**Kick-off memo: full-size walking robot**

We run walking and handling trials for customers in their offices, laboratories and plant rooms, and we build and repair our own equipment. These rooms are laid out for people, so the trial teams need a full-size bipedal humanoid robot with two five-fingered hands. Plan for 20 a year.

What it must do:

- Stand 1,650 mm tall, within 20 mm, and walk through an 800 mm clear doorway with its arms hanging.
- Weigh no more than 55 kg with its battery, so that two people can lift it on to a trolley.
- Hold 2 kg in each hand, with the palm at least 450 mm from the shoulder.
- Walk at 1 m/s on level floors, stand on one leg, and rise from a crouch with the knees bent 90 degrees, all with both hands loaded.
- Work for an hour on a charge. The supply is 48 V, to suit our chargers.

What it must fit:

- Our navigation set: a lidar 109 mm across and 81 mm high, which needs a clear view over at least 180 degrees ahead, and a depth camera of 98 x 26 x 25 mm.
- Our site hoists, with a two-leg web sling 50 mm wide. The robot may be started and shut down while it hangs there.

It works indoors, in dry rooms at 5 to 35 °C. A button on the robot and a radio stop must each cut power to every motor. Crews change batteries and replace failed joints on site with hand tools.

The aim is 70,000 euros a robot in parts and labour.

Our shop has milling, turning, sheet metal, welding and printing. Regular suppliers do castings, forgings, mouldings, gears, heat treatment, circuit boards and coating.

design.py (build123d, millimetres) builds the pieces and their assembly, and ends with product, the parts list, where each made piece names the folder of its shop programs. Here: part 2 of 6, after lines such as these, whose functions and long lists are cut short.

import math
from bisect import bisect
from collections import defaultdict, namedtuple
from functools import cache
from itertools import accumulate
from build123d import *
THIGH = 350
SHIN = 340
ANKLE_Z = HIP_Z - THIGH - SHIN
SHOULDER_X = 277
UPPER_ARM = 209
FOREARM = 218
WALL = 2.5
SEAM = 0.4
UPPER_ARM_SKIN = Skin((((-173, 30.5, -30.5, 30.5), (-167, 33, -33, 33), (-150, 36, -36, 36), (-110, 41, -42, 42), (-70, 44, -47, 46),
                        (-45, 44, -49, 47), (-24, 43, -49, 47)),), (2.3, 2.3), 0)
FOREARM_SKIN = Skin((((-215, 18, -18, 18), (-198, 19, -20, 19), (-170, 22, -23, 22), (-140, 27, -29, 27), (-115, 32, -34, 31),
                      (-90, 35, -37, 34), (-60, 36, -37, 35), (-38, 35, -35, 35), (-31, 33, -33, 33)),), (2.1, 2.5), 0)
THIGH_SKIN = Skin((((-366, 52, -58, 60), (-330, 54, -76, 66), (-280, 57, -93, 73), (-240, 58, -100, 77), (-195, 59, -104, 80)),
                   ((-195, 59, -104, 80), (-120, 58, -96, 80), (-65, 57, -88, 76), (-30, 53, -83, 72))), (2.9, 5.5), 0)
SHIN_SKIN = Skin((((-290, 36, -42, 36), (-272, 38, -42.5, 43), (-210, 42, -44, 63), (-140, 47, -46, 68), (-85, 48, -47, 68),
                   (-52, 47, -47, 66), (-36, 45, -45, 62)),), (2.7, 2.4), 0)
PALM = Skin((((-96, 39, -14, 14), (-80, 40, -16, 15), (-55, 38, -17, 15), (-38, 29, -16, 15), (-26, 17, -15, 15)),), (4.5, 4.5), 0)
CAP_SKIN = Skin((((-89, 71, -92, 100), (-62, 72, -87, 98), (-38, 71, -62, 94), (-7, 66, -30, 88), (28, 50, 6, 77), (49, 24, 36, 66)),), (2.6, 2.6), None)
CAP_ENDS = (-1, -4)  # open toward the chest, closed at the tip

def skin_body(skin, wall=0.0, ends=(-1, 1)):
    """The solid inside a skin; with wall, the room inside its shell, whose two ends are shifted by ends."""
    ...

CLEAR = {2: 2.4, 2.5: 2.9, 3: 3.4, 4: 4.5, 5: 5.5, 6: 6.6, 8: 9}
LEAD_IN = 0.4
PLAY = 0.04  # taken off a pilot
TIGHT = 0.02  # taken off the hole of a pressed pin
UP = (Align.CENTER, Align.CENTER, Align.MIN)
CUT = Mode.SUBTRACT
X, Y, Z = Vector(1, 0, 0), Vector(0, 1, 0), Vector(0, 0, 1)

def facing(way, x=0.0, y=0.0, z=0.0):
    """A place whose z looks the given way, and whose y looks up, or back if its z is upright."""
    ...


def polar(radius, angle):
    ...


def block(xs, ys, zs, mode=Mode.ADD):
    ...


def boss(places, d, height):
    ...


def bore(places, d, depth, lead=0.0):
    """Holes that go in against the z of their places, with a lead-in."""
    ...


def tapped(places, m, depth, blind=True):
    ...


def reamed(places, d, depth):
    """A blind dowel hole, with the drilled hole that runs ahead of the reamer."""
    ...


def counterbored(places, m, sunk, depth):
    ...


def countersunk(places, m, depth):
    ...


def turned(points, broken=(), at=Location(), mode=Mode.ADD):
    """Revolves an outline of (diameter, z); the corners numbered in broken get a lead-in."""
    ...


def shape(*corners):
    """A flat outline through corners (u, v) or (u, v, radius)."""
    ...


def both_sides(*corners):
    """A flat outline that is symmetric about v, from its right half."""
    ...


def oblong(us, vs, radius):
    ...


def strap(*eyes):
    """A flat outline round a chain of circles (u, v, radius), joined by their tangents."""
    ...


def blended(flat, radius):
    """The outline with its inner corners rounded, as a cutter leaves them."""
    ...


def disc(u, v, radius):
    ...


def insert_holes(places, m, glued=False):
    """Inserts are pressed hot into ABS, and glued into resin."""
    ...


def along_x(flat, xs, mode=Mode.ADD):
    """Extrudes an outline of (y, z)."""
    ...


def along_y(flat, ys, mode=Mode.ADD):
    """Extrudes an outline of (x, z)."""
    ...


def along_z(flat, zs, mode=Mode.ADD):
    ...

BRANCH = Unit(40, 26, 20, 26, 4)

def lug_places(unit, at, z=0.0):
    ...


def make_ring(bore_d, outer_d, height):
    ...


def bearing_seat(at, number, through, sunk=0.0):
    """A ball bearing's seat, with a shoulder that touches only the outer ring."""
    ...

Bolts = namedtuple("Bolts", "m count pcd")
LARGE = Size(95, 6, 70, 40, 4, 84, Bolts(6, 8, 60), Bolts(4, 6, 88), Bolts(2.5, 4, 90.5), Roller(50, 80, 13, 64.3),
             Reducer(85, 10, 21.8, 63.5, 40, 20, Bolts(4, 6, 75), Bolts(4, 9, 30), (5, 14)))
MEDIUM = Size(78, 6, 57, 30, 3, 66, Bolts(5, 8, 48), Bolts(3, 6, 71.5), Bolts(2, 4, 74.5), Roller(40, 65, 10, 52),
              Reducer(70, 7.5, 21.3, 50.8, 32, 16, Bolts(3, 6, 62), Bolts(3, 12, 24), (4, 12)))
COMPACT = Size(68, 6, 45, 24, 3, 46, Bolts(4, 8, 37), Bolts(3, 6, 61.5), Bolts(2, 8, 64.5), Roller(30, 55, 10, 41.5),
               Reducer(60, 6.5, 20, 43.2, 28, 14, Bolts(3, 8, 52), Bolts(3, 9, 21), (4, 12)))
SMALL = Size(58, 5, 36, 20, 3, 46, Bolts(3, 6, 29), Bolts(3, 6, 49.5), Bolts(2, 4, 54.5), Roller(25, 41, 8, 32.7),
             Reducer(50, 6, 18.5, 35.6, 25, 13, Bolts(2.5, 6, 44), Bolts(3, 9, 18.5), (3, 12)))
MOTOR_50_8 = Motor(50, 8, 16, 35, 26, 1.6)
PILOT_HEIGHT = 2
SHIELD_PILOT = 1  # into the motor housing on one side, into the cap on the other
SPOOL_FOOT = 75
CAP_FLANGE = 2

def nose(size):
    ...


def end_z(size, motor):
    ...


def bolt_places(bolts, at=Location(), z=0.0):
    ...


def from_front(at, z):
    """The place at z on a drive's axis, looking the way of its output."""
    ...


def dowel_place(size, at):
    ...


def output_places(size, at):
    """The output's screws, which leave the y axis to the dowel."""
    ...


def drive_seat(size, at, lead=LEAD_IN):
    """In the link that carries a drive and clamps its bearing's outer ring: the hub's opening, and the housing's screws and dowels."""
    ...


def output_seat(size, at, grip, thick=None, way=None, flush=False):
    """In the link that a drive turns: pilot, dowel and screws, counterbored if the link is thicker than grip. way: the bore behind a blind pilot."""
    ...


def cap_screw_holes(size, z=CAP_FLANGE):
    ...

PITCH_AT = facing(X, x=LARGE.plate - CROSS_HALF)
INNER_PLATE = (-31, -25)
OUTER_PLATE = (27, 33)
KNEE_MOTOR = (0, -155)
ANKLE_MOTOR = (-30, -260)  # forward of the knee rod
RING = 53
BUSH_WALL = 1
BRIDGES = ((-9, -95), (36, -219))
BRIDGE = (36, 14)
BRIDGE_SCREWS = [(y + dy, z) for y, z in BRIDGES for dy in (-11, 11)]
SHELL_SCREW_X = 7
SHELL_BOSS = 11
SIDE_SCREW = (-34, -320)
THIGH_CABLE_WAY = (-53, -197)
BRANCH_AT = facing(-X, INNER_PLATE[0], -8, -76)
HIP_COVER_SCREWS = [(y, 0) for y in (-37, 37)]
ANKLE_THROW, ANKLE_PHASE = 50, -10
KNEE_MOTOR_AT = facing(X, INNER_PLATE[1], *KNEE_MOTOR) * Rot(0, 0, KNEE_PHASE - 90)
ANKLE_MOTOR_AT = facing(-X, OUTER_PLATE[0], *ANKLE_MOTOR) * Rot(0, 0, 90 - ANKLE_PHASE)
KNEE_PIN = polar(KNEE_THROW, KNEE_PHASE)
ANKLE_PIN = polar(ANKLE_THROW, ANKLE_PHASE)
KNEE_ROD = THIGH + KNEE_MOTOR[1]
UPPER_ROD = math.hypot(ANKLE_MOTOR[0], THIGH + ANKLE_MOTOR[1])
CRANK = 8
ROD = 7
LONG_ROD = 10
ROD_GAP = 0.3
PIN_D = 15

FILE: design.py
PIN_JOURNAL = PIN_D - 0.03  # f7
PIN_SEAT = PIN_JOURNAL - TIGHT
PIN_FOOT = 2.5  # so deep a link pin stands in its seat
PIN_HEAD = (21, 18, 2)  # diameter, across its flats, height
PIN_UNDERCUT, PIN_NECK = 0.5, 14.5  # a round groove under the head, for the wheel: its radius, and the diameter at its floor
PIN_SCREW = (8, 16)
EYE = 11
ROD_EYE = 12
KNEE_SHAFT = (-36, 63)
KNEE_SHAFT_D = 20
KNEE_BUSH = 22
BUSH_JOURNAL = KNEE_SHAFT_D - 0.05  # e7; pressed into their seats, the bushes close to 20.00
ROCKER_PIN = 45.5
ROCKER_HUB = (-4.7, 13.3)
KNEE_FLAT = 7.5  # from the shaft's axis; the inner rocker's cap is drawn on to it
ROCKER_CAP = 8
ROCKER_SCREWS = [facing(-Y, sum(ROCKER_HUB) / 2, -KNEE_FLAT - ROCKER_CAP, z) for z in (-14, 14)]
ROD_SEAT = PIN_D + 2 * BUSH_WALL + 0.01  # H7; the bush closes to 15.01
OUTER_ROCKER = (34, 42, 50)
KNEE_STEP = OUTER_ROCKER[0] + 1  # where the shaft's journal ends
BLISTER = 51
THIGH_BOSS_X = 58


def thigh_plate(xs, hip_radius, outward):
    outside = xs[outward > 0]
    along_x(blended(strap((0, 0, hip_radius), (-3, -14, hip_radius - 5)) + strap((-8, -30, 32), (-8, -85, 32), (*KNEE_MOTOR, RING), (*ANKLE_MOTOR, RING), (0, -THIGH, 25))
                    + strap((*KNEE_MOTOR, 45), (44, -219, 13), (-10, -255, 25)), 12), xs)
    bore(facing(X * outward, outside, 0, -THIGH), KNEE_BUSH, 6, LEAD_IN)
    countersunk([facing(X * outward, outside, *at) for at in BRIDGE_SCREWS], 5, 6)
    tapped(facing(X * outward, outside, *SIDE_SCREW), 3, 6, blind=False)
    bore(facing(X * outward, outside, *THIGH_CABLE_WAY), 18, 6, LEAD_IN)


@cache
def make_inner_thigh_plate():
    with BuildPart() as plate:
        thigh_plate(INNER_PLATE, 43, -1)
        output_seat(LARGE, PITCH_AT, 6)
        drive_seat(LARGE, KNEE_MOTOR_AT)
        bore(facing(X, INNER_PLATE[1], *ANKLE_MOTOR), LARGE.od + 0.1, 6, LEAD_IN)
        tapped([facing(-X, INNER_PLATE[0], *at) for at in HIP_COVER_SCREWS], 3, 6, blind=False)
        tapped(lug_places(BRANCH, BRANCH_AT), 4, 6, blind=False)
    return plate.part


@cache
def make_outer_thigh_plate():
    with BuildPart() as plate:
        thigh_plate(OUTER_PLATE, RING + 1, 1)
        drive_seat(LARGE, ANKLE_MOTOR_AT)
        bore(facing(-X, OUTER_PLATE[0]), LARGE.od + 2 * BUSH_WALL, 6, LEAD_IN)
        bore(facing(-X, OUTER_PLATE[0], *KNEE_MOTOR), LARGE.od + 0.1, 6, LEAD_IN)
    return plate.part


def make_hip_bush():
    inside, outside = LARGE.od + 0.25, LARGE.od + 2 * BUSH_WALL + 0.08
    with BuildPart() as bush:
        turned([(inside, -2.8), (outside + 6, -2.8), (outside + 6, 0), (outside, 0), (outside, 6), (inside, 6)], broken=(0,))
    return bush.part


def make_thigh_bridge():
    """Its x is that of the left thigh; turned end for end, it serves the right."""
    with BuildPart() as bridge:
        block((INNER_PLATE[1], OUTER_PLATE[0]), (-BRIDGE[0] / 2, BRIDGE[0] / 2), (-BRIDGE[1] / 2, BRIDGE[1] / 2))
        tapped([facing(way, x, y) for way, x in ((-X, INNER_PLATE[1]), (X, OUTER_PLATE[0])) for y in (-11, 11)], 5, 11.5)
        bore([facing(Y, x, BRIDGE[0] / 2) for x in (-SHELL_SCREW_X, SHELL_SCREW_X)], CLEAR[4], BRIDGE[0])
    return bridge.part


def make_hip_cover():
    with BuildPart() as cover:
        turned([(81, 0), (86, 0), (86, 12), (44, 27), (0, 27), (0, 24.5), (43, 24.5), (81, 10.8)])
        boss([Pos(*at) for at in HIP_COVER_SCREWS], 9, 12)
        counterbored([Pos(*at, 20) for at in HIP_COVER_SCREWS], 3, 15, 20)
    return cover.part


def pin_seat(at):
    """A link pin's foot is pressed into it, and drawn on to its floor by a screw from the back."""
    bore(at, PIN_SEAT, PIN_FOOT)
    countersunk(from_front(at, -CRANK), PIN_SCREW[0], CRANK)


def make_crank(throw):
    """Lies on a drive's hub, its arm along y."""
    with BuildPart() as crank:
        along_z(strap((0, 0, 38.5), (0, throw, EYE)), (-nose(LARGE) - CRANK, -nose(LARGE)))
        output_seat(LARGE, Location(), CRANK, flush=True)
        pin_seat(from_front(Pos(0, throw), -nose(LARGE) - CRANK))
    return crank.part


def rod(length, thick, *waist):
    """Hangs from its upper eye, through the circles of its waist."""
    with BuildPart() as link:
        along_x(blended(strap((0, 0, 6.5), *waist, (0, -length, 6.5)) + disc(0, 0, ROD_EYE) + disc(0, -length, ROD_EYE), 8), (-thick / 2, thick / 2))
        bore([facing(X, thick / 2, 0, z) for z in (0, -length)], ROD_SEAT, thick)
    return link.part


def make_knee_rod():
    return rod(KNEE_ROD, ROD, (3, -KNEE_ROD / 2, 9.5))


def make_upper_ankle_rod():
    """Bowed round the rocker's hub."""
    return rod(UPPER_ROD, ROD, (5, -UPPER_ROD / 2, 7))


def make_lower_ankle_rod():
    """Bowed round the ankle's roll drive."""
    return rod(SHIN, LONG_ROD, (0, -215, 7), (26, 31 - SHIN, 8))


def make_rod_bush(thick):
    return make_ring(ROD_SEAT + PLAY - 2 * BUSH_WALL, ROD_SEAT + PLAY, thick)


def make_link_pin(thick, d=PIN_JOURNAL):
    """Its screw's 20 kN keep the seat shut up to 45 N m; the knee's peak torque bends it with 22 at the seat's mouth"""
    (head, flats, height), length = PIN_HEAD, thick + 2 * ROD_GAP
    with BuildPart() as pin:
        turned([(0, -PIN_FOOT), (d, -PIN_FOOT), (d, length), (head, length), (head, length + height), (0, length + height)], broken=(1, 4))
        with BuildSketch(Plane.XZ) as groove, Locations((PIN_NECK / 2 + 1, length - PIN_UNDERCUT)):
            SlotOverall(2, 2 * PIN_UNDERCUT)
        revolve(groove.sketch, Axis.Z, mode=CUT)
        for side in (-1, 1):
            block(sorted((side * flats / 2, side * head)), (-head, head), (length, length + height), CUT)
        tapped(Pos(0, 0, length + height), PIN_SCREW[0], PIN_FOOT + length + height, blind=False)
    return pin.part


def make_outer_rocker():
    """Its arm lies along y."""
    with BuildPart() as rocker:
        along_x(strap((0, 0, 17), (ANKLE_THROW, 0, EYE)), OUTER_ROCKER[:2])
        along_x(disc(0, 0, 14.5), OUTER_ROCKER[1:])
        bore(facing(X, OUTER_ROCKER[2]), KNEE_SHAFT_D + TIGHT, 16, LEAD_IN)
        bore(Pos(ROCKER_PIN, 0, 15), 6 - TIGHT, 30)
        pin_seat(facing(X, OUTER_ROCKER[1], ANKLE_THROW))
    return rocker.part


def make_inner_rocker():
    """Its fork goes over the shaft from behind, and ends short of the cap."""
    face, jaw, seat = LONG_ROD / 2 + ROD_GAP, 0.5 - KNEE_FLAT, (BUSH_JOURNAL + TIGHT) / 2
    hub = shape((jaw, -18.5), (9, -18.5, 6), (16, -6, 8), (16, 6, 8), (9, 18.5, 6), (jaw, 18.5))
    arm = shape((jaw, -18.5), (9, -18.5, 6), (24, -EYE, 12), (ANKLE_THROW, -EYE), (ANKLE_THROW, EYE), (24, EYE, 12), (9, 18.5, 6), (jaw, 18.5))
    with BuildPart() as rocker:
        along_x(arm + disc(ANKLE_THROW, 0, EYE), (face, ROCKER_HUB[1]))
        along_x(hub, (ROCKER_HUB[0], face))
        along_x(strap((0, 0, seat), (-20, 0, seat)), ROCKER_HUB, CUT)
        tapped([at * Pos(0, 0, -ROCKER_CAP - 0.5) for at in ROCKER_SCREWS], 5, 13)
        pin_seat(facing(-X, face, ANKLE_THROW))
    return rocker.part


def make_rocker_cap():
    with BuildPart() as cap:
        along_y(oblong(ROCKER_HUB, (-19, 19), 4), (-KNEE_FLAT - ROCKER_CAP, -KNEE_FLAT))
        bore(ROCKER_SCREWS, CLEAR[5], ROCKER_CAP)
    return cap.part


def make_knee_bush(length):
    inside, outside, flange = KNEE_SHAFT_D + PLAY, KNEE_BUSH + PLAY, 1 - PLAY
    with BuildPart() as bush:
        turned([(inside, 1 - length), (outside, 1 - length), (outside, 0), (30, 0), (30, flange), (inside, flange)], broken=(1, 5))
    return bush.part


def make_knee_shaft(stock=0.0):
    """Along z; it turns with the two rockers. It is hardened and ground where the bushes run."""
    d, journal = KNEE_SHAFT_D + stock, BUSH_JOURNAL + stock
    with BuildPart() as shaft:
        turned([(0, KNEE_SHAFT[0]), (journal, KNEE_SHAFT[0]), (journal, KNEE_STEP), (d, KNEE_STEP), (d, KNEE_SHAFT[1]), (0, KNEE_SHAFT[1])], broken=(1, 4))
        tapped([Pos(0, 0, KNEE_SHAFT[1]), facing(-Z, z=KNEE_SHAFT[0])], 6, 10)
        bore(facing(Y, 0, d / 2, ROCKER_PIN), 6 - TIGHT, d)
        block((-d, -KNEE_FLAT), (-d, d), (ROCKER_HUB[0] - 0.2, ROCKER_HUB[1] + 0.2), CUT)
    return shaft.part


def make_outer_knee_hub():
    """Its z is the leg's x."""
    with BuildPart() as hub:
        turned([(KNEE_SHAFT_D + PLAY, OUTER_ROCKER[2]), (68, OUTER_ROCKER[2]), (68, 56), (48, 65), (48, 75.5), (53, 75.5), (53, 78), (40, 78),
                (40, KNEE_SHAFT[1] + 4), (CLEAR[6], KNEE_SHAFT[1] + 4), (CLEAR[6], KNEE_SHAFT[1]), (KNEE_SHAFT_D + PLAY, KNEE_SHAFT[1])], broken=(0, 6))
        for radius, depth in ((31, 4.5), (21.5, 13)):
            along_z(disc(0, 0, radius) - disc(0, 0, 14), (OUTER_ROCKER[2], OUTER_ROCKER[2] + depth), CUT)
    return hub.part


def make_inner_knee_hub():
    """Its z is the leg's -x."""
    end = -KNEE_SHAFT[0]
    with BuildPart() as hub:
        turned([(KNEE_SHAFT_D, 32), (23.5, 32), (23.5, 49.5), (68, 49.5), (68, 55), (56, 60), (14, 60), (14, end + 4), (CLEAR[6], end + 4), (CLEAR[6], end),
                (KNEE_SHAFT_D, end)], broken=(0, 6))
    return hub.part


def make_thigh_boss():
    """Caps the thigh shell over the ankle crank's axis."""
    with BuildPart() as plug:
        turned([(34, -5), (39.8, -5), (39.8, 0), (57, 0), (49, 5), (49, 15), (53, 15), (53, 17.5), (0, 17.5), (0, 14.5), (34, 14.5)], broken=(1, 7))
    return plug.part


@cache
def thigh_shell():
    with BuildPart() as shell:
        add(skin_body(THIGH_SKIN))
        inward, outward = facing(-X, 0, *ANKLE_MOTOR), facing(X, 0, *ANKLE_MOTOR)
        turned([(0, 20), (2 * BLISTER, 20), (2 * BLISTER, 60), (2 * BLISTER - 5, 63.3), (0, 63.3)], at=inward)
        boss(outward, 57, THIGH_BOSS_X)
        add(skin_body(THIGH_SKIN, WALL), mode=CUT)
        turned([(0, 10), (97.5, 10), (97.5, 59.5), (95.6, 61.3), (SPOOL_FOOT + 2, 61.3), (SPOOL_FOOT + 2, 70), (0, 70)], at=inward, mode=CUT)
        bore(outward * Pos(0, 0, THIGH_BOSS_X), 40, 20)
        along_x(disc(*KNEE_MOTOR, 48.5) + disc(0, -THIGH, 37) + disc(0, 0, 60), (-70, 70), CUT)
        along_x(shape((-110, -22), (-50, -52), (0, -66), (28, -66), (90, -118), (90, 0), (-110, 0)), (-70, 70), CUT)
        along_x(shape((-75, -376), (-20, -338), (0, -314), (17, -314), (90, -174), (90, -376)), (-70, 70), CUT)  # the hollow of the knee
    return shell.part


def thigh_seam(gap, mode):
    """All that lies behind the seam, which steps forward to the middle of the ankle drive."""
    with BuildPart() as behind:
        block((-80, 80), (gap, 100), (-400, 0))
        block((-80, 0), (ANKLE_MOTOR[0] + gap, 1), (-313 + gap, -207 - gap))
    add(behind.part, mode=mode)


def shell_bosses(skin, spots, way):
    """Bosses from the frame out to a shell's wall; spots are (x, y, z) on the frame."""
    with BuildPart() as posts:
        boss([facing(way, *at) for at in spots], SHELL_BOSS, 110)
        add(skin_body(skin, WALL / 2), mode=Mode.INTERSECT)
    add(posts.part)


def thigh_screws(face):
    return [(x, BRIDGES[0][0] + face * BRIDGE[0] / 2, BRIDGES[0][1]) for x in (-SHELL_SCREW_X, SHELL_SCREW_X)]


THIGH_CREASE = THIGH_SKIN.stretches[1][0][0]


def make_upper_thigh_shell():
    """The front is printed in two lengths that are bonded at its crease"""
    with BuildPart() as shell:
        add(thigh_shell())
        block((-80, 80), (-120, -SEAM / 2), (THIGH_CREASE + 0.5, 0), Mode.INTERSECT)
        shell_bosses(THIGH_SKIN, thigh_screws(-1), -Y)
        insert_holes([facing(Y, *at) for at in thigh_screws(-1)], 4, glued=True)
    return shell.part


@cache
def make_lower_thigh_shell():
    with BuildPart() as shell:
        add(thigh_shell())
        block((-80, 80), (-120, 100), (THIGH_CREASE + 0.5, 0), CUT)
        thigh_seam(-SEAM / 2, CUT)
        for way, x in ((-X, INNER_PLATE[0]), (X, OUTER_PLATE[1])):
            shell_bosses(THIGH_SKIN, [(x, *SIDE_SCREW)], way)
            counterbored(facing(way, x, *SIDE_SCREW) * Pos(0, 0, 30), 3, 25, 30)
    return shell.part


@cache
def make_rear_thigh_shell():
    _, y, z = thigh_screws(1)[0]
    with BuildPart() as stay:
        along_x(shape((y, z + 7), (32, z + 7), (90, z - 29), (90, z - 39), (32, z - 7), (y, z - 7)), (-13, 13))
        add(skin_body(THIGH_SKIN, WALL / 2), mode=Mode.INTERSECT)
    with BuildPart() as shell:
        add(thigh_shell())
        thigh_seam(SEAM / 2, Mode.INTERSECT)
        add(stay.part)
        counterbored([facing(Y, *at) * Pos(0, 0, 90) for at in thigh_screws(1)], 4, 87, 90)
    return shell.part


# ---------------------------------------------------------------- shin, about the knee
SHIN_HALF = 24
SPAR_DEPTH = 13
SPAR_END = 47.5 - SHIN
SPAR_WINDOWS = ((8.5, (-96, -50)), (13, (-148, -104)), (13, (-239, -162)), (8.5, (-274, -254)))
LEVER = (-32 - CRANK, -32)
LEVER_KEY = 4
LEVER_SCREWS = (-62, -84)
FORK = (39.5, 46.5)
FORK_SCREWS = (-263, -281)
SHIN_SCREWS = [(x, z) for x in (-12, 12) for z in (-155, -246)]


def lever_key(play=0.0):
    """The tenon that takes the knee's torque from the lever into the spar."""
    return strap(*[(0, z, 7 - play / 2) for z in LEVER_SCREWS])


def fork_key(play=0.0):
    """The tenon that sets a fork arm's bush in line and takes its load into the spar"""
    return strap(*[(0, z, 6 - play / 2) for z in FORK_SCREWS])


def make_shin_spar():
    with BuildPart() as spar:
        along_x(blended(strap((0, 0, 23), (0, -45, SPAR_DEPTH)) + both_sides((SPAR_DEPTH, -45), (SPAR_DEPTH, -256), (10, -262), (10, SPAR_END, 3)), 12), (-SHIN_HALF, SHIN_HALF))
        for side in (-1, 1):
            along_y(shape((side * 30, -88), (side * 18, -112, 20), (side * 18, -238, 12), (side * 30, -258)), (-25, 25), CUT)
            bore(facing(X * side, side * SHIN_HALF), KNEE_BUSH, 10, LEAD_IN)
            along_x(lever_key() + fork_key(), sorted((side * (SHIN_HALF - LEVER_KEY), side * SHIN_HALF)), CUT)
            tapped([facing(X * side, side * (SHIN_HALF - LEVER_KEY), 0, z) for z in LEVER_SCREWS], 6, 12, blind=False)
            tapped([facing(X * side, side * (SHIN_HALF - LEVER_KEY), 0, z) for z in FORK_SCREWS], 5, 11.5)
        along_y(disc(0, 29 - SHIN, 26), (-25, 25), CUT)  # the roll drive's nose rises into this arch
        along_y(oblong((-15, 15), (-42, 40), 6) + [oblong((-x, x), zs, 6) for x, zs in SPAR_WINDOWS], (-25, 25), CUT)
        bore([facing(Y, x, SPAR_DEPTH, z) for x, z in SHIN_SCREWS], CLEAR[4], 2 * SPAR_DEPTH)
    return spar.part


@cache
def make_knee_lever():
    with BuildPart() as lever:
        along_x(blended(strap((0, LEVER_SCREWS[0], 10), (*KNEE_PIN, EYE), (0, LEVER_SCREWS[1], 10), (0, LEVER_SCREWS[0], 10)), 6), LEVER)
        along_x(strap(*[(0, z, 10) for z in LEVER_SCREWS]), (LEVER[1], -SHIN_HALF))
        along_x(lever_key(PLAY), (-SHIN_HALF, LEVER_KEY - SHIN_HALF - 0.2))
        countersunk([facing(-X, LEVER[0], 0, z) for z in LEVER_SCREWS], 6, 20)
        pin_seat(facing(-X, LEVER[0], *KNEE_PIN))
    return lever.part


def make_ankle_fork_arm():
    """About the ankle; turned half round, it is the inner arm."""
    top = SHIN + FORK_SCREWS[0] + 9
    with BuildPart() as arm:
        along_y(shape((SHIN_HALF, top), (SHIN_HALF + 6, top), (SHIN_HALF + 6, 50, 5.5), (FORK[1], 38, 8), (FORK[1], -20), (FORK[0], -20), (FORK[0], 33, 6), (SHIN_HALF, 43)), (-20, 20))
        along_x(blended(strap((0, 0, 19), (0, 22, 10), (0, 100, 10)), 12), (SHIN_HALF, FORK[1]), Mode.INTERSECT)
        bore(facing(X, FORK[1]), KNEE_BUSH, FORK[1] - FORK[0], LEAD_IN)
        along_x(Pos(0, SHIN) * fork_key(TIGHT), (SHIN_HALF - LEVER_KEY + 0.2, SHIN_HALF))
        countersunk([facing(X, SHIN_HALF + 6, 0, SHIN + z) for z in FORK_SCREWS], 5, 6 + LEVER_KEY)
    return arm.part


@cache
def shin_shell():
    with BuildPart() as shell:
        add(skin_body(SHIN_SKIN))
        add(skin_body(SHIN_SKIN, WALL), mode=CUT)
        along_x(shape((-60, -36), (5, -50), (10, -67), (40, -81), (80, -158), (80, -280), (-60, -289)), (-60, 60), Mode.INTERSECT)
    return shell.part


def make_front_shin_shell():
    spots = [(x, -SPAR_DEPTH, z) for x, z in SHIN_SCREWS]
    with BuildPart() as shell:
        add(shin_shell())
        block((-60, 60), (-SEAM / 2, 90), (-300, 0), CUT)
        shell_bosses(SHIN_SKIN, spots, -Y)
        insert_holes([facing(Y, *at) for at in spots], 4, glued=True)
    return shell.part


def make_rear_shin_shell():
    spots = [(x, SPAR_DEPTH, z) for x, z in SHIN_SCREWS]
    with BuildPart() as shell:
        add(shin_shell())
        block((-60, 60), (-90, SEAM / 2), (-300, 0), CUT)
        shell_bosses(SHIN_SKIN, spots, Y)
        along_y(oblong((-6.2, 6.2), (-310, -200), 6), (20, 90), CUT)  # the ankle rod comes out here
        counterbored([facing(Y, *at) * Pos(0, 0, 70) for at in spots], 4, 67, 70)
    return shell.part


# ---------------------------------------------------------------- ankle and foot, about the ankle
ANKLE_ROLL_AT = facing(Y, y=-46) * Rot(0, 0, 90)
CHEEK = (34.3, 39)
CHEEK_HALF, CHEEK_ROOT = 17, 25  # half its height at the trunnion and at the ring
CHEEK_FILLET = 10.5
TRUNNION_D = 16
TRUNNION = FORK[1] + 1  # where its sleeve ends, just proud of the bush's flange
ANKLE_HUB_FLOOR = 2.5
HUB_CROSS_HOLE, HUB_CROSS_AT = 4, facing(Y, 0, 7, 7.5)
ANKLE_PIN_ENDS = [facing(way) * Pos(0, 0, CHEEK[1]) for way in (X, -X)]
PIN_WASHER = (6.4, 18, 1.6)
SADDLE = (26.5, 33.5)
SADDLE_BORE = COMPACT.room + 4 + 2 * BUSH_WALL
PEDESTAL = (-60, -53)
PEDESTAL_BASE = (-50, -42)
FOOT_X = (-53, 97)
FOOT_Y = (-150, 90)
FOOT_RIM = 2.5
SOLE = 4
FOOT_PLATE = (SOLE - ANKLE_Z, -76)
SENSOR_D = 60
SENSOR_BOLTS = Bolts(5, 4, 46)
SADDLE_SCREWS = [facing(Y, x, SADDLE[0], sum(PEDESTAL_BASE) / 2) for x in (-22, 0, 22)]


def make_ankle_cradle():
    """The cheeks grow toward the ring, and are rounded into it above and below the drive"""
    seat = ANKLE_ROLL_AT.position.Y
    front = seat - COMPACT.plate
    edge = [(front, CHEEK_ROOT), (seat + 4, CHEEK_ROOT, 6), (seat + 16, CHEEK_HALF, 14), (0, CHEEK_HALF)]
    side = shape(*edge, *[(y, -z, *radius) for y, z, *radius in edge[::-1]]) + strap((0, 0, CHEEK_HALF), (*ANKLE_PIN, ROD_EYE))
    with BuildPart() as cradle:
        along_x(side, (-CHEEK[1], CHEEK[1]))
        along_z(both_sides((CHEEK[0], seat, CHEEK_FILLET), (CHEEK[0], 70)), (-CHEEK_ROOT, CHEEK_ROOT), CUT)
        along_y(disc(0, 0, COMPACT.od / 2 + 0.2), (seat, 0), CUT)
        along_y(blended(disc(0, 0, COMPACT.od / 2 + 1) + both_sides((CHEEK[1], -CHEEK_ROOT), (CHEEK[1], CHEEK_ROOT)), 12), (front, seat))
        for way in (X, -X):
            turned([(0, CHEEK[1]), (TRUNNION_D + TIGHT, CHEEK[1]), (TRUNNION_D + TIGHT, TRUNNION - 0.3), (0, TRUNNION - 0.3)], (2,), facing(way))
            tapped(facing(way) * Pos(0, 0, TRUNNION), 5, TRUNNION - CHEEK[0], blind=False)
        drive_seat(COMPACT, ANKLE_ROLL_AT)
        bore(facing(X, CHEEK[1], *ANKLE_PIN), PIN_SEAT, 2 * CHEEK[1])
    return cradle.part


def make_trunnion_sleeve(stock=0.0):
    """Hardened and ground; the fork arm's bush runs on it with 21 MPa at the drives' peak torques, of the 140 that it bears"""
    inside, outside, length = TRUNNION_D - stock, BUSH_JOURNAL + stock, TRUNNION - CHEEK[1]
    with BuildPart() as sleeve:
        turned([(inside, 0), (outside, 0), (outside, length), (inside, length)], broken=(0, 1))
    return sleeve.part


def make_ankle_pin():
    """Along x; the lower rod's 2.8 kN bend it with 150 MPa. A washer at each end keeps it in the cheeks"""
    with BuildPart() as pin:
        turned([(0, -CHEEK[1]), (PIN_JOURNAL, -CHEEK[1]), (PIN_JOURNAL, CHEEK[1]), (0, CHEEK[1])], (1, 2), facing(X))
        tapped(ANKLE_PIN_ENDS, 6, 12)
    return pin.part


def make_rod_spacer():
    """Keeps the lower rod's eye in the middle of its pin"""
    return make_ring(PIN_D + 0.1, PIN_D + 2, CHEEK[0] - LONG_ROD / 2 - ROD_GAP)


def make_outer_ankle_hub():
    with BuildPart() as hub:
        turned([(CLEAR[5], 0), (44, 0), (44, 5), (49, 5), (49, 7.5), (36, 7.5), (36, ANKLE_HUB_FLOOR), (CLEAR[5], ANKLE_HUB_FLOOR)], broken=(4,))
    return hub.part


def make_inner_ankle_hub():
    with BuildPart() as hub:
        turned([(CLEAR[5], 0), (30, 0), (30, 1.8), (14, 4.5), (14, 11), (10, 11), (10, ANKLE_HUB_FLOOR), (CLEAR[5], ANKLE_HUB_FLOOR)], broken=(4,))
        bore(HUB_CROSS_AT, HUB_CROSS_HOLE, 14)
    return hub.part


def make_foot_pedestal():
    low, high = PEDESTAL_BASE
    with BuildPart() as pedestal:
        along_y(blended(disc(0, 0, 24) + both_sides((15, -10), (19, -28, 12), (30, high), (30, low)), 6), PEDESTAL)
        block((-30, 30), (PEDESTAL[1], SADDLE[0]), PEDESTAL_BASE)
        for turn in (0, 180):
            output_seat(COMPACT, ANKLE_ROLL_AT * Rot(0, 0, turn), PEDESTAL[1] - PEDESTAL[0], way=0, flush=True)
        bore(bolt_places(SENSOR_BOLTS, z=high), CLEAR[5], high - low)
        bore(Pos(0, 0, high), 30, high - low)
        bore(facing(-Y, y=PEDESTAL[0]), 25, 1, LEAD_IN)  # the sunk disc in its face
        tapped(SADDLE_SCREWS, 4, 8)
    return pedestal.part


def make_foot_saddle():
    with BuildPart() as saddle:
        along_y(blended(disc(0, 0, 29) + both_sides((14, -20), (17, -34, 8), (30, PEDESTAL_BASE[1]), (30, PEDESTAL_BASE[0])), 4), SADDLE)
        bore(facing(Y, y=SADDLE[1]), SADDLE_BORE, 7, LEAD_IN)
        bore([at * Pos(0, 0, 7) for at in SADDLE_SCREWS], CLEAR[4], 7)
    return saddle.part


def make_saddle_bush():
    """Its collar is caught between the saddle and the drive. Pressed in, it closes by 0.08 and keeps 0.22 of play on the cap."""
    inside, outside = SADDLE_BORE - 2 * BUSH_WALL + 0.3, SADDLE_BORE + 0.08
    with BuildPart() as bush:
        turned([(inside, -0.8), (outside + 3, -0.8), (outside + 3, 0), (outside, 0), (outside, 7), (inside, 7)])
    return bush.part


@cache
def make_foot_plate():
    with BuildPart() as plate:
        along_z(oblong(FOOT_X, FOOT_Y, 8), FOOT_PLATE)
        for xs, ys in (((-47, -4), (-144, -35)), ((4, 45), (-144, -35)), ((50, 91), (-144, -35)), ((34, 91), (-28, 28)), ((-47, -4), (35, 84)), ((4, 91), (35, 84))):
            along_z(oblong(xs, ys, 9), (FOOT_PLATE[0] + 2, FOOT_PLATE[1]), CUT)
        countersunk(bolt_places(SENSOR_BOLTS, facing(-Z, z=FOOT_PLATE[0])), 5, 10)
    return plate.part


def make_sole():
    """Turned over, it serves the right foot."""
    with BuildPart() as sole:
        along_z(oblong(FOOT_X, FOOT_Y, 8), (-SOLE / 2, SOLE / 2))
        bore(bolt_places(SENSOR_BOLTS, z=SOLE / 2), 12, SOLE)  # the force sensor's screws come out here
    return sole.part


@cache
def make_foot_cover():
    low, top = FOOT_PLATE[1], PEDESTAL_BASE[0] - 0.6
    with BuildPart() as cover:
        along_z(oblong(FOOT_X, FOOT_Y, 8), (low, low + 3))
        fillet(cover.edges().group_by(Axis.Z)[-1], FOOT_RIM)
        loft([cover.faces().sort_by(Axis.Z)[-1], Plane.XY.offset(top) * oblong((-34, 34), (PEDESTAL[0] - 3, 40), 4)])
        loft([Plane.XY.offset(low) * oblong((FOOT_X[0] + 5, FOOT_X[1] - 5), (FOOT_Y[0] + 5, FOOT_Y[1] - 5), 6),
              Plane.XY.offset(top - WALL) * oblong((-32, 32), (PEDESTAL[0] - 1, 38), 3)], mode=CUT)
        bore(Pos(0, 0, top), SENSOR_D + 2, WALL)
        bore(Pos(11, 44, top), 7, 12)  # the sensor lead's way
    return cover.part


def make_force_sensor():
    height = PEDESTAL_BASE[0] - FOOT_PLATE[1]
    with BuildPart() as sensor:
        turned([(0, 0), (SENSOR_D, 0), (SENSOR_D, height - 6), (SENSOR_D - 3, height - 6), (SENSOR_D - 3, height), (0, height)], broken=(1, 4))
        bore(SENSOR_HOLES, 5, 10)
    return sensor.part


SENSOR_HOLES = bolt_places(SENSOR_BOLTS, facing(-Z)) + bolt_places(SENSOR_BOLTS, z=PEDESTAL_BASE[0] - FOOT_PLATE[1])


# ---------------------------------------------------------------- shoulder and upper arm, about the shoulder's centre
FRAME_X = (140, 148)
MOUNT_X = 178
MOUNT_BOLTS = Bolts(4, 6, 94)
MOUNT_PILOT = 82
FLANGE = 5
SHOULDER_PITCH_AT = facing(-X, MOUNT_X - SHOULDER_X)
SHOULDER_ROLL_AT = facing(-Y, y=45)
BRACKET_X = (MOUNT_X - SHOULDER_X + nose(MEDIUM), MOUNT_X - SHOULDER_X + nose(MEDIUM) + 10)
BRACKET_Y = (45 + nose(MEDIUM), 45 + nose(MEDIUM) + 8)
CAP_SCREWS = [facing(X, BRACKET_X[1], 0, z) for z in (-39, 39)]
YOKE_FOOT = -47
YOKE_FACE = -18
YOKE_EAR = -23.5
COVER_FRONT = -53
COVER_SCREWS = [facing(-Y, x, YOKE_FACE, -19.5) for x in (-39, 39)]
SPAR_BOLTS = Bolts(4, 4, 71)
SPAR_BORE = SMALL.od + 0.4
TWIST_AT = facing(Z, z=-145)
SLEEVE_LEDGE = 3.5
SLEEVE_SCREWS = [facing(-Z, x, 0, TWIST_AT.position.Z - SMALL.plate) for x in (-24.5, 24.5)]
SLEEVE_WALL = 2


def make_shoulder_mount():
    """A cup on the torso's side, in the pitch drive's own coordinates."""
    reach, inside = MOUNT_X - FRAME_X[1], MEDIUM.od + 0.1
    with BuildPart() as mount:
        turned([(0, -MEDIUM.plate), (84, -MEDIUM.plate), (84, reach - FLANGE), (104, reach - FLANGE), (104, reach), (MOUNT_PILOT - PLAY, reach),
                (MOUNT_PILOT - PLAY, reach + 2), (inside, reach + 2), (inside, 0), (0, 0)], broken=(1, 6, 7))
        drive_seat(MEDIUM, Location())
        bore(bolt_places(MOUNT_BOLTS, z=reach), CLEAR[4], FLANGE)
    return mount.part


@cache
def make_shoulder_bracket():
    with BuildPart() as bracket:
        along_x(blended(strap((0, -39, 7), (0, 0, 31), (0, 39, 7)) + shape((0, -30), (BRACKET_Y[1], -30), (BRACKET_Y[1], 30), (0, 30)), 6), BRACKET_X)
        along_y(disc(0, 0, 30) + shape((BRACKET_X[0], -30), (0, -30), (0, 30), (BRACKET_X[0], 30)), BRACKET_Y)
        along_z(shape((BRACKET_X[0], 26), (BRACKET_X[1], 26), (BRACKET_X[1], 40, 9), (-46, BRACKET_Y[0], 20), (-36, BRACKET_Y[0]), (-36, BRACKET_Y[1]), (BRACKET_X[0], BRACKET_Y[1])), (-30, 30))
        along_y(shape((-55, 0), (-55, 30), (-36, 30, 12), (-20, 48, 20), (48, 48, 20), (48, -30, 30), (0, -30)), (BRACKET_Y[1] - 3, BRACKET_Y[1]))  # guards the gap under the cap
        output_seat(MEDIUM, SHOULDER_PITCH_AT, 10, way=14)
        output_seat(MEDIUM, SHOULDER_ROLL_AT, 8, way=14)
        tapped(CAP_SCREWS, 4, 10, blind=False)
    return bracket.part


def cap_half(ys):
    """The cap is printed in two halves, which are bonded along its ridge"""
    with BuildPart() as half:
        add(Plane.YZ * skin_body(CAP_SKIN))
        add(Plane.YZ * skin_body(CAP_SKIN, WALL, CAP_ENDS), mode=CUT)
        along_y(shape((-66, -110), (-45, -45, 40), (-45, 51, 42), (18, 54), (70, 63), (70, -110)), (-90, 90), CUT)
        block((-100, 60), ys, (-110, 110), Mode.INTERSECT)
    return half.part


def cap_lugs(ys, wall):
    with BuildPart() as lugs:
        for side in (-1, 1):
            block((BRACKET_X[1], BRACKET_X[1] + 4), ys, sorted((side * 33, side * 110)))
        add(Plane.YZ * skin_body(CAP_SKIN, wall, CAP_ENDS), mode=Mode.INTERSECT)
    return lugs.part


def make_shoulder_cap():
    """The half with the lugs, whose ends locate the other."""
    with BuildPart() as cap:
        add([cap_half((-90, 0)), cap_lugs((-12, 0), WALL / 2), cap_lugs((0, 12), WALL + 0.2)])
        bore([at * Pos(0, 0, 4) for at in CAP_SCREWS], CLEAR[4], 4)
    return cap.part


def make_shoulder_cap_side():
    return cap_half((0, 90))


def shoulder_outline(radius, *corners):
    """Round on top; below the axis it goes on through the corners."""
    return (disc(0, 0, radius) & both_sides((50, 0), (50, 50))) + both_sides((radius, 0), *corners)


def make_shoulder_yoke():
    back = SHOULDER_ROLL_AT.position.Y
    with BuildPart() as yoke:
        along_y(shoulder_outline(43, (43, YOKE_EAR, 2.5), (37.5, YOKE_EAR, 5.5), (31, -31, 9), (31, YOKE_FOOT)), (YOKE_FACE, back + MEDIUM.plate))
        along_y(both_sides((31, -27), (31, YOKE_FOOT)), (-30, YOKE_FACE))
        turned([(0, YOKE_FOOT - 2), (SPAR_BORE - PLAY, YOKE_FOOT - 2), (SPAR_BORE - PLAY, YOKE_FOOT), (0, YOKE_FOOT)], broken=(1,))
        bore(facing(-Y, y=-30), MEDIUM.od + 0.4, back + 30)
        bore(facing(-Z, z=YOKE_FOOT - 2), 50, 22)
        drive_seat(MEDIUM, SHOULDER_ROLL_AT)
        tapped(bolt_places(SPAR_BOLTS, facing(-Z, z=YOKE_FOOT)), 4, 9)
        tapped(COVER_SCREWS, 3, 7.5)
    return yoke.part


def make_shoulder_cover():
    """Hides the roll drive's cap and leads."""
    def hood(wall):
        with BuildPart() as solid:
            along_y(shoulder_outline(43 - wall, (43 - wall, YOKE_EAR)), (COVER_FRONT + wall, YOKE_FACE))
            fillet(solid.faces().sort_by(Axis.Y)[0].edges().sort_by(Axis.Z)[1:], 22 - wall)
        return solid.part

    outside, inside = hood(0), hood(1.8)
    with BuildPart() as cover:
        add(outside)
        add(inside, mode=CUT)
        for side in (-1, 1):
            block(sorted((side * 33, side * 42)), (YOKE_FACE - 4, YOKE_FACE), (YOKE_EAR, -12))
        along_y(disc(0, 0, MEDIUM.od / 2 + 0.5), (YOKE_FACE - 4, YOKE_FACE), CUT)
        counterbored([at * Pos(0, 0, 40) for at in COVER_SCREWS], 3, 36, 40)
    return cover.part


def make_upper_arm_spar():
    floor = TWIST_AT.position.Z
    with BuildPart() as spar:
        turned([(0, floor - SMALL.plate), (62, floor - SMALL.plate), (62, YOKE_FOOT - FLANGE), (79, YOKE_FOOT - FLANGE), (79, YOKE_FOOT),
                (SPAR_BORE, YOKE_FOOT), (SPAR_BORE, floor), (0, floor)], broken=(1, 5))
        drive_seat(SMALL, TWIST_AT)
        bore(bolt_places(SPAR_BOLTS, z=YOKE_FOOT), CLEAR[4], FLANGE)
        tapped(SLEEVE_SCREWS, 3, SMALL.plate, blind=False)
        bore(facing(-Y, 0, -33, -66), 13, 12)  # the cable's way
    return spar.part

def make_upper_arm_shell():
    ledge = TWIST_AT.position.Z - SMALL.plate
    with BuildPart() as floor:
        along_z(disc(0, 0, 45) - disc(0, 0, 21.5), (ledge - SLEEVE_LEDGE, ledge))
        add(skin_body(UPPER_ARM_SKIN, SLEEVE_WALL / 2), mode=Mode.INTERSECT)
    with BuildPart() as shell:
        add(skin_body(UPPER_ARM_SKIN))
        add(skin_body(UPPER_ARM_SKIN, SLEEVE_WALL), mode=CUT)
        add(floor.part)
        along_y(disc(0, 0, 45.5) + both_sides((32.5, -20), (32.5, YOKE_FOOT - 1.5, 3)), (12, 60), CUT)
        along_x(shape((-14, -176), (-36, -161), (-50, -176)), (-40, 40), CUT)  # the scoop over the elbow
        bore([at * Pos(0, 0, SLEEVE_LEDGE) for at in SLEEVE_SCREWS], CLEAR[3], SLEEVE_LEDGE)
    return shell.part


# ---------------------------------------------------------------- elbow and forearm, about the elbow
POST_AT = Pos(0, 0, UPPER_ARM) * TWIST_AT
POST_GRIP = 6.5
TONGUE = (-11, 1)
ELBOW_CHEEK = (14.5, 20.3)
ELBOW_BEARING = 6800
ELBOW_RACE = ELBOW_CHEEK[1] - 5
ELBOW_PINS = (-5, 4.5)
ELBOW_AT = facing(-Z, z=-36) * Rot(0, 0, 90)
BEVEL_MODULE, BEVEL_TEETH, PINION_TEETH, BEVEL_FACE = 1.5, 24, 16, 8
PINION_FLANGE = 4
PINION_PIN = 22.5
SPAR_TIP = FOREARM - 6
WRIST_SERVO = (28, 60)
WRIST_SCREWS = [Rot(0, 0, 90 * k) * Pos(10, 0) for k in range(4)]
WRIST_SHAFT = 8
WRIST_HUB = (33, 22)
WRIST_PILOT = (14, 2)
WRIST_KEY = (2, 4.8)  # DIN 6885 2 x 2: its width, and how far it stands from the axis
WRIST_NOTCH = 3.4
WRIST_LOCK = -16
WRIST_BOLTS = Bolts(3, 4, 22)
WRIST_GRIP = 6


@cache
def make_elbow_post():
    top = POST_AT.position.Z - nose(SMALL)
    with BuildPart() as post:
        turned([(0, top), (42, top), (42, 27), (29, 21), (0, 21)], broken=(1,))
        along_x(disc(0, 0, 8.5) + both_sides((8.5, 0), (8.5, 21)) - disc(-22.6, 10, 16), TONGUE)
        bore(Pos(0, 0, top), SMALL.pilot, PILOT_HEIGHT + 0.5, LEAD_IN)
        reamed(dowel_place(SMALL, Pos(0, 0, top)), SMALL.dowel + TIGHT, 6)
        counterbored(output_places(SMALL, facing(-Z, z=21)), 3, top - 21 - POST_GRIP, top - 21)
        bore(facing(X, TONGUE[1]), 10 + TIGHT, 12)
        bore(facing(Y, ELBOW_PINS[0], 9), 4 - TIGHT, 18)
        bore(Pos(0, 0, top), 12, top - 25)  # the cable comes down the middle and leaves at the back
        along_y(strap((0, 30, 3.2), (0, 39, 3.2)), (0, 22), CUT)
        along_y(strap((0, 15, 3.2), (0, 39, 3.2)), (9, 22), CUT)
    return post.part


def make_elbow_shaft():
    """Its z is the forearm's x."""
    end = ELBOW_CHEEK[1]
    with BuildPart() as shaft:
        turned([(0, -end - 1), (12.5, -end - 1), (12.5, -end), (10, -end), (10, end), (0, end)], broken=(4,))
        bore([facing(Y, 0, 5, ELBOW_PINS[0]), facing(X, 5, 0, ELBOW_PINS[1])], 4 - TIGHT, 10)
    return shaft.part


def make_elbow_spacer():
    return make_ring(10.1, 12.5, ELBOW_RACE + TONGUE[0])


def make_elbow_fork():
    base = ELBOW_AT.position.Z
    with BuildPart() as fork:
        along_x(both_sides((17, base + SMALL.plate), (17, 15, 8)), (-ELBOW_CHEEK[1], ELBOW_CHEEK[1]))
        block((-ELBOW_CHEEK[0], ELBOW_CHEEK[0]), (-20, 20), (base, 20), CUT)
        along_z(disc(0, 0, SMALL.od / 2), (base, base + SMALL.plate))
        drive_seat(SMALL, ELBOW_AT, lead=0)
        bore(ELBOW_AT, SMALL.hub + 2, 14)
        for side in (-1, 1):
            bearing_seat(facing(X * side, side * ELBOW_CHEEK[1]), ELBOW_BEARING, 6)
    return fork.part


def bevel_gear(teeth, mate, hub, pin, phase):
    """Straight teeth about z, the cone's apex at the origin; hub is the outline (diameter, z) from the back of the teeth round to their front."""
    angle, cone = math.atan2(teeth, mate), BEVEL_MODULE * math.hypot(teeth, mate) / 2
    virtual, inner = teeth * BEVEL_MODULE / 2 / math.cos(angle), 1 - BEVEL_FACE / cone
    ray, out = Vector(math.sin(angle), 0, math.cos(angle)), Vector(math.cos(angle), 0, -math.sin(angle))
    tip, root = (ray * cone + out * (h * BEVEL_MODULE) for h in (1, -1.6))
    flank = []
    for h in (-1.25, -0.5, 0, 0.5, 1.2):
        radius = virtual + h * BEVEL_MODULE
        roll = math.acos(min(virtual * math.cos(math.radians(20)) / radius, 1))
        half = (math.pi * BEVEL_MODULE / 4 + 0.04) / virtual + math.tan(roll) - roll - 0.0149
        flank.append(ray * cone + out * (h * BEVEL_MODULE) + Y * (radius * half))
    gap = flank + [Vector(p.X, -p.Y, p.Z) for p in flank[::-1]]
    with BuildPart() as gear:
        turned([(2 * p.X, p.Z) for p in (root * inner, tip * inner, tip, root)] + hub)
        with PolarLocations(0, teeth, phase):
            add(Solid.make_loft([Wire.make_polygon([p * k for p in gap]) for k in (inner - 0.1, 1.1)], ruled=True), mode=CUT)
        bore(facing(Y, 0, 10, pin), 4 - TIGHT, 20)
    return gear.part


def make_bevel_wheel():
    return bevel_gear(BEVEL_TEETH, PINION_TEETH, [(16, 14), (16, ELBOW_RACE - 1), (10 + TIGHT, ELBOW_RACE - 1), (10 + TIGHT, TONGUE[1]), (16, TONGUE[1]), (16, 8.8)], ELBOW_PINS[1], 0)


def make_bevel_pinion():
    back = -ELBOW_AT.position.Z - nose(SMALL) - PINION_FLANGE
    return bevel_gear(PINION_TEETH, BEVEL_TEETH, [(18, 19.3), (18, back), (10 + TIGHT, back), (10 + TIGHT, 12.2)], PINION_PIN, 180 / PINION_TEETH)


def make_pinion_flange():
    """In the elbow drive's own coordinates."""
    face, apex = -nose(SMALL), ELBOW_AT.position.Z
    with BuildPart() as flange:
        turned([(0, apex + 12.5), (10, apex + 12.5), (10, face - PINION_FLANGE), (SMALL.hub, face - PINION_FLANGE), (SMALL.hub, face),
                (SMALL.pilot, face), (SMALL.pilot, face - 2.1), (0, face - 2.1)], broken=(1, 5))
        bore(output_places(SMALL, Pos(0, 0, face)), CLEAR[3], PINION_FLANGE)
        bore(dowel_place(SMALL, Pos(0, 0, face)), SMALL.dowel + TIGHT, PINION_FLANGE)
        bore(facing(Y, 0, 5, apex + PINION_PIN), 4 - TIGHT, 10)
    return flange.part


@cache
def make_elbow_guard():
    """Half of the case that keeps the grease on the bevel gears, and fingers off them"""
    floor, side = ELBOW_AT.position.Z + SMALL.plate, ELBOW_CHEEK[0] - 0.1
    with BuildPart() as guard:
        turned([(0, floor), (40, floor), (40, -21.3), (30.4, -21.3), (30.4, -13), (21, -9), (0, -9)])
        along_x(disc(0, 0, 20.5), (5, side))
        turned([(0, floor), (37.6, floor), (37.6, -22.5), (28, -22.5), (28, -13.6), (20, -10.2), (0, -10.2)], mode=CUT)
        turned([(0, 4), (17.2, 4), (17.2, 6.2), (38.6, 6.2), (38.6, 20), (0, 20)], at=facing(X), mode=CUT)
        block((-side, side), (-25, 0), (floor, 25), Mode.INTERSECT)
    return guard.part


def make_forearm_spar():
    """Closes the elbow drive and holds the wrist servo; z runs from the drive's end to the wrist."""
    length = SPAR_TIP + ELBOW_AT.position.Z - end_z(SMALL, MOTOR_50_8)
    with BuildPart() as spar:
        turned([(SMALL.room, -SHIELD_PILOT), (SMALL.od, -SHIELD_PILOT), (SMALL.od, CAP_FLANGE), (50, CAP_FLANGE), (50, 24), (31.5, 66), (31.5, length), (14, length), (14, length - 3),
                (WRIST_SERVO[0] + 0.5, length - 3), (WRIST_SERVO[0] + 0.5, 64), (SMALL.room, 24)], broken=(0, 6))
        cap_screw_holes(SMALL)
        countersunk([Pos(0, 0, length) * at for at in WRIST_SCREWS], 3, 3)
        bore([facing(X, 30, y, 15) for y in (-14, 14)], 12, 60)  # the cable's way
    return spar.part


def make_forearm_shell():
    with BuildPart() as shell:
        add(skin_body(FOREARM_SKIN))
        add(skin_body(FOREARM_SKIN, SLEEVE_WALL, (3, 1)), mode=CUT)
        along_x(shape((-15, -30), (-42, -46.5), (-42, -30)), (-40, 40), CUT)  # the crook: it passes under the upper arm's shell at any twist
        tip = facing(-Z, z=-SPAR_TIP - 3)
        bore(tip, WRIST_SHAFT + 2, 3)
        countersunk([tip * at for at in WRIST_SCREWS[::2]], 3, 3)
    return shell.part


def make_wrist_servo():
    """Its face lies at z = 0."""
    d, length = WRIST_SERVO
    with BuildPart() as case:
        turned([(3.5, -length), (d - 2, -length), (d - 2, -30), (d, -30), (d, 0), (14 - PLAY, 0), (14 - PLAY, 2), (WRIST_SHAFT + PLAY, 2), (WRIST_SHAFT + PLAY, -10), (3.5, -10)])
        bore(WRIST_SCREWS, 3, 7)
    return case.part


def make_wrist_servo_shaft():
    """With its key, and square to that a notch for a second set screw."""
    wrist = FOREARM - SPAR_TIP + 3
    tip, lock = wrist + WRIST_HUB[1] + WRIST_PILOT[1], wrist - WRIST_LOCK
    with BuildPart() as shaft:
        turned([(3.5, -10), (WRIST_SHAFT - TIGHT, -10), (WRIST_SHAFT - TIGHT, tip), (3.5, tip)], broken=(2,))
        block((-WRIST_KEY[1], -3), (-WRIST_KEY[0] / 2, WRIST_KEY[0] / 2), (tip - 20, tip - 2))
        block((-5, 5), (WRIST_NOTCH, 5), (lock - 2.1, lock + 2.1), CUT)
    return shaft.part


def make_wrist_hub(keyway=True):
    """The hand's flange, about the wrist."""
    (d, height), (pilot, proud), (key, reach) = WRIST_HUB, WRIST_PILOT, WRIST_KEY
    with BuildPart() as hub:
        turned([(WRIST_SHAFT, 0), (d, 0), (d, -height), (pilot, -height), (pilot, -height - proud), (WRIST_SHAFT, -height - proud)], broken=(0, 1, 2, 4))
        counterbored(bolt_places(WRIST_BOLTS), 3, height - WRIST_GRIP, height)
        tapped([facing(way, z=WRIST_LOCK) * Pos(0, 0, d / 2) for way in (X, Y)], 4, d / 2, blind=False)
        if keyway:
            block((0, reach + 0.2), (-key / 2, key / 2), (-height - proud, 0), CUT)
    return hub.part


# ---------------------------------------------------------------- hand, about the wrist; the palm faces -y
PALM_SEAM = -2
PALM_SCREWS = [(-18, -52), (6, -48)]
FINGER_X = (-28.5, -9.5, 9.5, 28.5)
KNUCKLE = (4, -104)
FINGER_CURL = 16
PHALANX = 30
FINGER_HALF = 8.6
FINGER_GAP = 6.2
FINGER_EYE = 3.2
DIGIT_SERVO = (9, 12, 28)  # across, thick, from its shaft to its tail
LINK_THROW = 4.5
LINK_STUD = polar(LINK_THROW, -40 - FINGER_CURL)
LINK_EYE = polar(LINK_THROW, 186)
THUMB_ROOT = (26, -8, -50)
THUMB_REACH = 15.5
THUMB_LEAN = 52
THUMB_AT = Pos(*THUMB_ROOT) * Pos(0, -THUMB_REACH) * Rot(180 - THUMB_LEAN, 0, 0)
SWING_SERVO_AT = Pos(THUMB_ROOT[0], THUMB_ROOT[1], -67) * Rot(0, -90, 0)
FINGER_TIP = ((-7, -20, 5.8), (-16, -31, 4))
THUMB_TIP = ((0, 27, 7.5), (-8, 59, 3.5))
PAD = 1.5
DIGIT_PAD, PALM_PAD = (8, 13), (40, 24)
PALM_PAD_AT = facing(-Y, -6, -15.5, -70)


def knuckle_at(x):
    return Pos(x, *KNUCKLE)


def pad_outline(size, gap=0.0):
    x, y = (side / 2 + gap for side in size)
    return oblong((-x, x), (-y, y), 3 + gap)


def make_pad(size):
    with BuildPart() as pad:
        along_z(pad_outline(size), (0, PAD))
    return pad.part


def pad_place(eyes, share=0.5):
    """On the flat between two circles of a digit's outline, on the side of the palm."""
    (a, r0), (b, r1) = ((Vector(0, y, z), r) for y, z, r in eyes)
    off = math.degrees(math.acos((r0 - r1) / (b - a).length))
    way = min(((b - a).normalized().rotate(Axis.X, turn) for turn in (off, -off)), key=lambda v: v.Y)
    return Plane((a + way * r0) * (1 - share) + (b + way * r1) * share, x_dir=X, z_dir=way).location


def servo_pocket(at):
    across, thick, length = DIGIT_SERVO
    with Locations(at * Pos(0, 0, -thick / 2 - 0.2)):
        Box(across + 0.1, thick + 0.1, length + thick / 2 + 0.2, align=UP, mode=CUT)


@cache
def palm():
    with BuildPart() as whole:
        add(skin_body(PALM))
        block((THUMB_ROOT[0] - 10, 50), (-30, 2.5), (-62.6, -20), CUT)
        for at in (SWING_SERVO_AT, *map(knuckle_at, FINGER_X)):
            servo_pocket(at)
        block((THUMB_ROOT[0] + 2, THUMB_ROOT[0] + 5.5), (-8, 0), (-73.5, -62), CUT)
        block((-32, 32), (PALM_SEAM - 2, 7), (-76.5, -72.5), CUT)  # ways for the servos' leads
        block((-7, -1), (PALM_SEAM - 2, 7), (-73, -30), CUT)
        block((-1, THUMB_ROOT[0]), (PALM_SEAM - 2, 1), (-38.5, -34), CUT)
    return whole.part


@cache
def make_hand_back():
    d, height = WRIST_HUB
    with BuildPart() as back:
        add(palm())
        block((-50, 50), (-30, PALM_SEAM), (-100, -30), CUT)
        turned([(0, -height), (d, -height), (d, -26), (29, -30), (0, -30)], broken=(1,))
        bore(Pos(0, 0, -height), WRIST_PILOT[0] + 0.2, WRIST_PILOT[1] + 0.5, LEAD_IN)
        bore(Location(), 4.5, 36)
        insert_holes(bolt_places(WRIST_BOLTS, z=-height), 3)
        insert_holes([facing(-Y, x, PALM_SEAM, z) for x, z in PALM_SCREWS], 3)
    return back.part


@cache
def make_palm_cover():
    with BuildPart() as cover:
        add(palm())
        block((-50, 50), (-30, PALM_SEAM), (-100, -30 - SEAM), Mode.INTERSECT)
        counterbored([facing(-Y, x, PALM_SEAM - 20, z) for x, z in PALM_SCREWS], 3, 12, 20)
        extrude(PALM_PAD_AT * pad_outline(PALM_PAD, 0.2), 3, mode=CUT)
    return cover.part


def make_digit_servo():
    """Its worm wheel lies on x, its motor along z."""
    across, thick, length = DIGIT_SERVO
    with BuildPart() as case:
        along_x(disc(0, 0, thick / 2) + both_sides((thick / 2, 0), (thick / 2, length)), (-across / 2, across / 2))
        along_x(disc(*LINK_STUD, 1), (-5.9, 5.9))
        bore(facing(X, 6), 5 + PLAY, 12)
    return case.part


def make_digit_servo_hub():
    with BuildPart() as hub:
        along_x(disc(0, 0, 2.5) - disc(0, 0, 1.5), (-DIGIT_SERVO[0] / 2, DIGIT_SERVO[0] / 2))
    return hub.part


def make_inner_phalanx():
    with BuildPart() as phalanx:
        along_x(strap((0, 0, 7.5), (-0.6, -PHALANX / 2, 8), (0, -PHALANX, 7)), (-FINGER_HALF, FINGER_HALF))
        along_y(Sketch() + [oblong((-FINGER_GAP, FINGER_GAP), zs, 1.6) for zs in ((-8.5, 12), (-42, 9 - PHALANX))], (-10, 10), CUT)
        for side in (-1, 1):
            block(sorted((side * 2.8, side * FINGER_GAP)), (-5.5, 10), (-PHALANX, 0), CUT)  # the link's slot
        bore(facing(X, FINGER_HALF), 3 - TIGHT, 2 * FINGER_HALF)
        bore(facing(X, FINGER_HALF, 0, -PHALANX), 3 - TIGHT, 2 * FINGER_HALF)
    return phalanx.part


def make_outer_phalanx():
    with BuildPart() as phalanx:
        along_x(strap((-3.5, -13.5, 6), *FINGER_TIP), (-7.5, 7.5))
        fillet([e for face in phalanx.faces().filter_by(Axis.X) for e in face.edges()], 3)
        along_x(strap((0, 0, 6.8), (-3.5, -13.5, 5)), (-4.5, 4.5))
        bore(facing(X, 5), FINGER_EYE, 10)
        bore(facing(X, 5, *LINK_EYE), 2 - TIGHT, 10)
    return phalanx.part


def link_ends():
    """Stud and eye of a finger's link, about its knuckle."""
    return Vector(0, *LINK_STUD), (Rot(-FINGER_CURL, 0, 0) * Pos(0, LINK_EYE[0], LINK_EYE[1] - PHALANX)).position


def make_finger_link():
    stud, eye = link_ends()
    with BuildPart() as link:
        along_z(strap((0, 0, 2.1), (0, (eye - stud).length, 2.1)), (0, 1))
        bore([Pos(0, y, 1) for y in (0, (eye - stud).length)], 2.2, 1)
    return link.part


def make_thumb_base():
    root, half = -8, FINGER_HALF
    with BuildPart() as base:
        side = shape((-THUMB_REACH, -5), (root + 2, -5, 2.6), (root + 2, -10.5), (half, -10.5), (half, 10), (root + 2, 10), (root + 2, 5, 2.6), (-THUMB_REACH, 5))
        along_x(side + disc(-THUMB_REACH, 0, 5), (-half, half))
        along_z(strap((0, 0, half), (0, -30, half)) - oblong((-FINGER_GAP, FINGER_GAP), (-45, root), 2.6), (-11, 11), Mode.INTERSECT)
        bore(facing(X, half, -THUMB_REACH), 3 - TIGHT, 2 * half)
        reamed(facing(-Z, z=-10.5), 3 - TIGHT, 14)
    return base.part
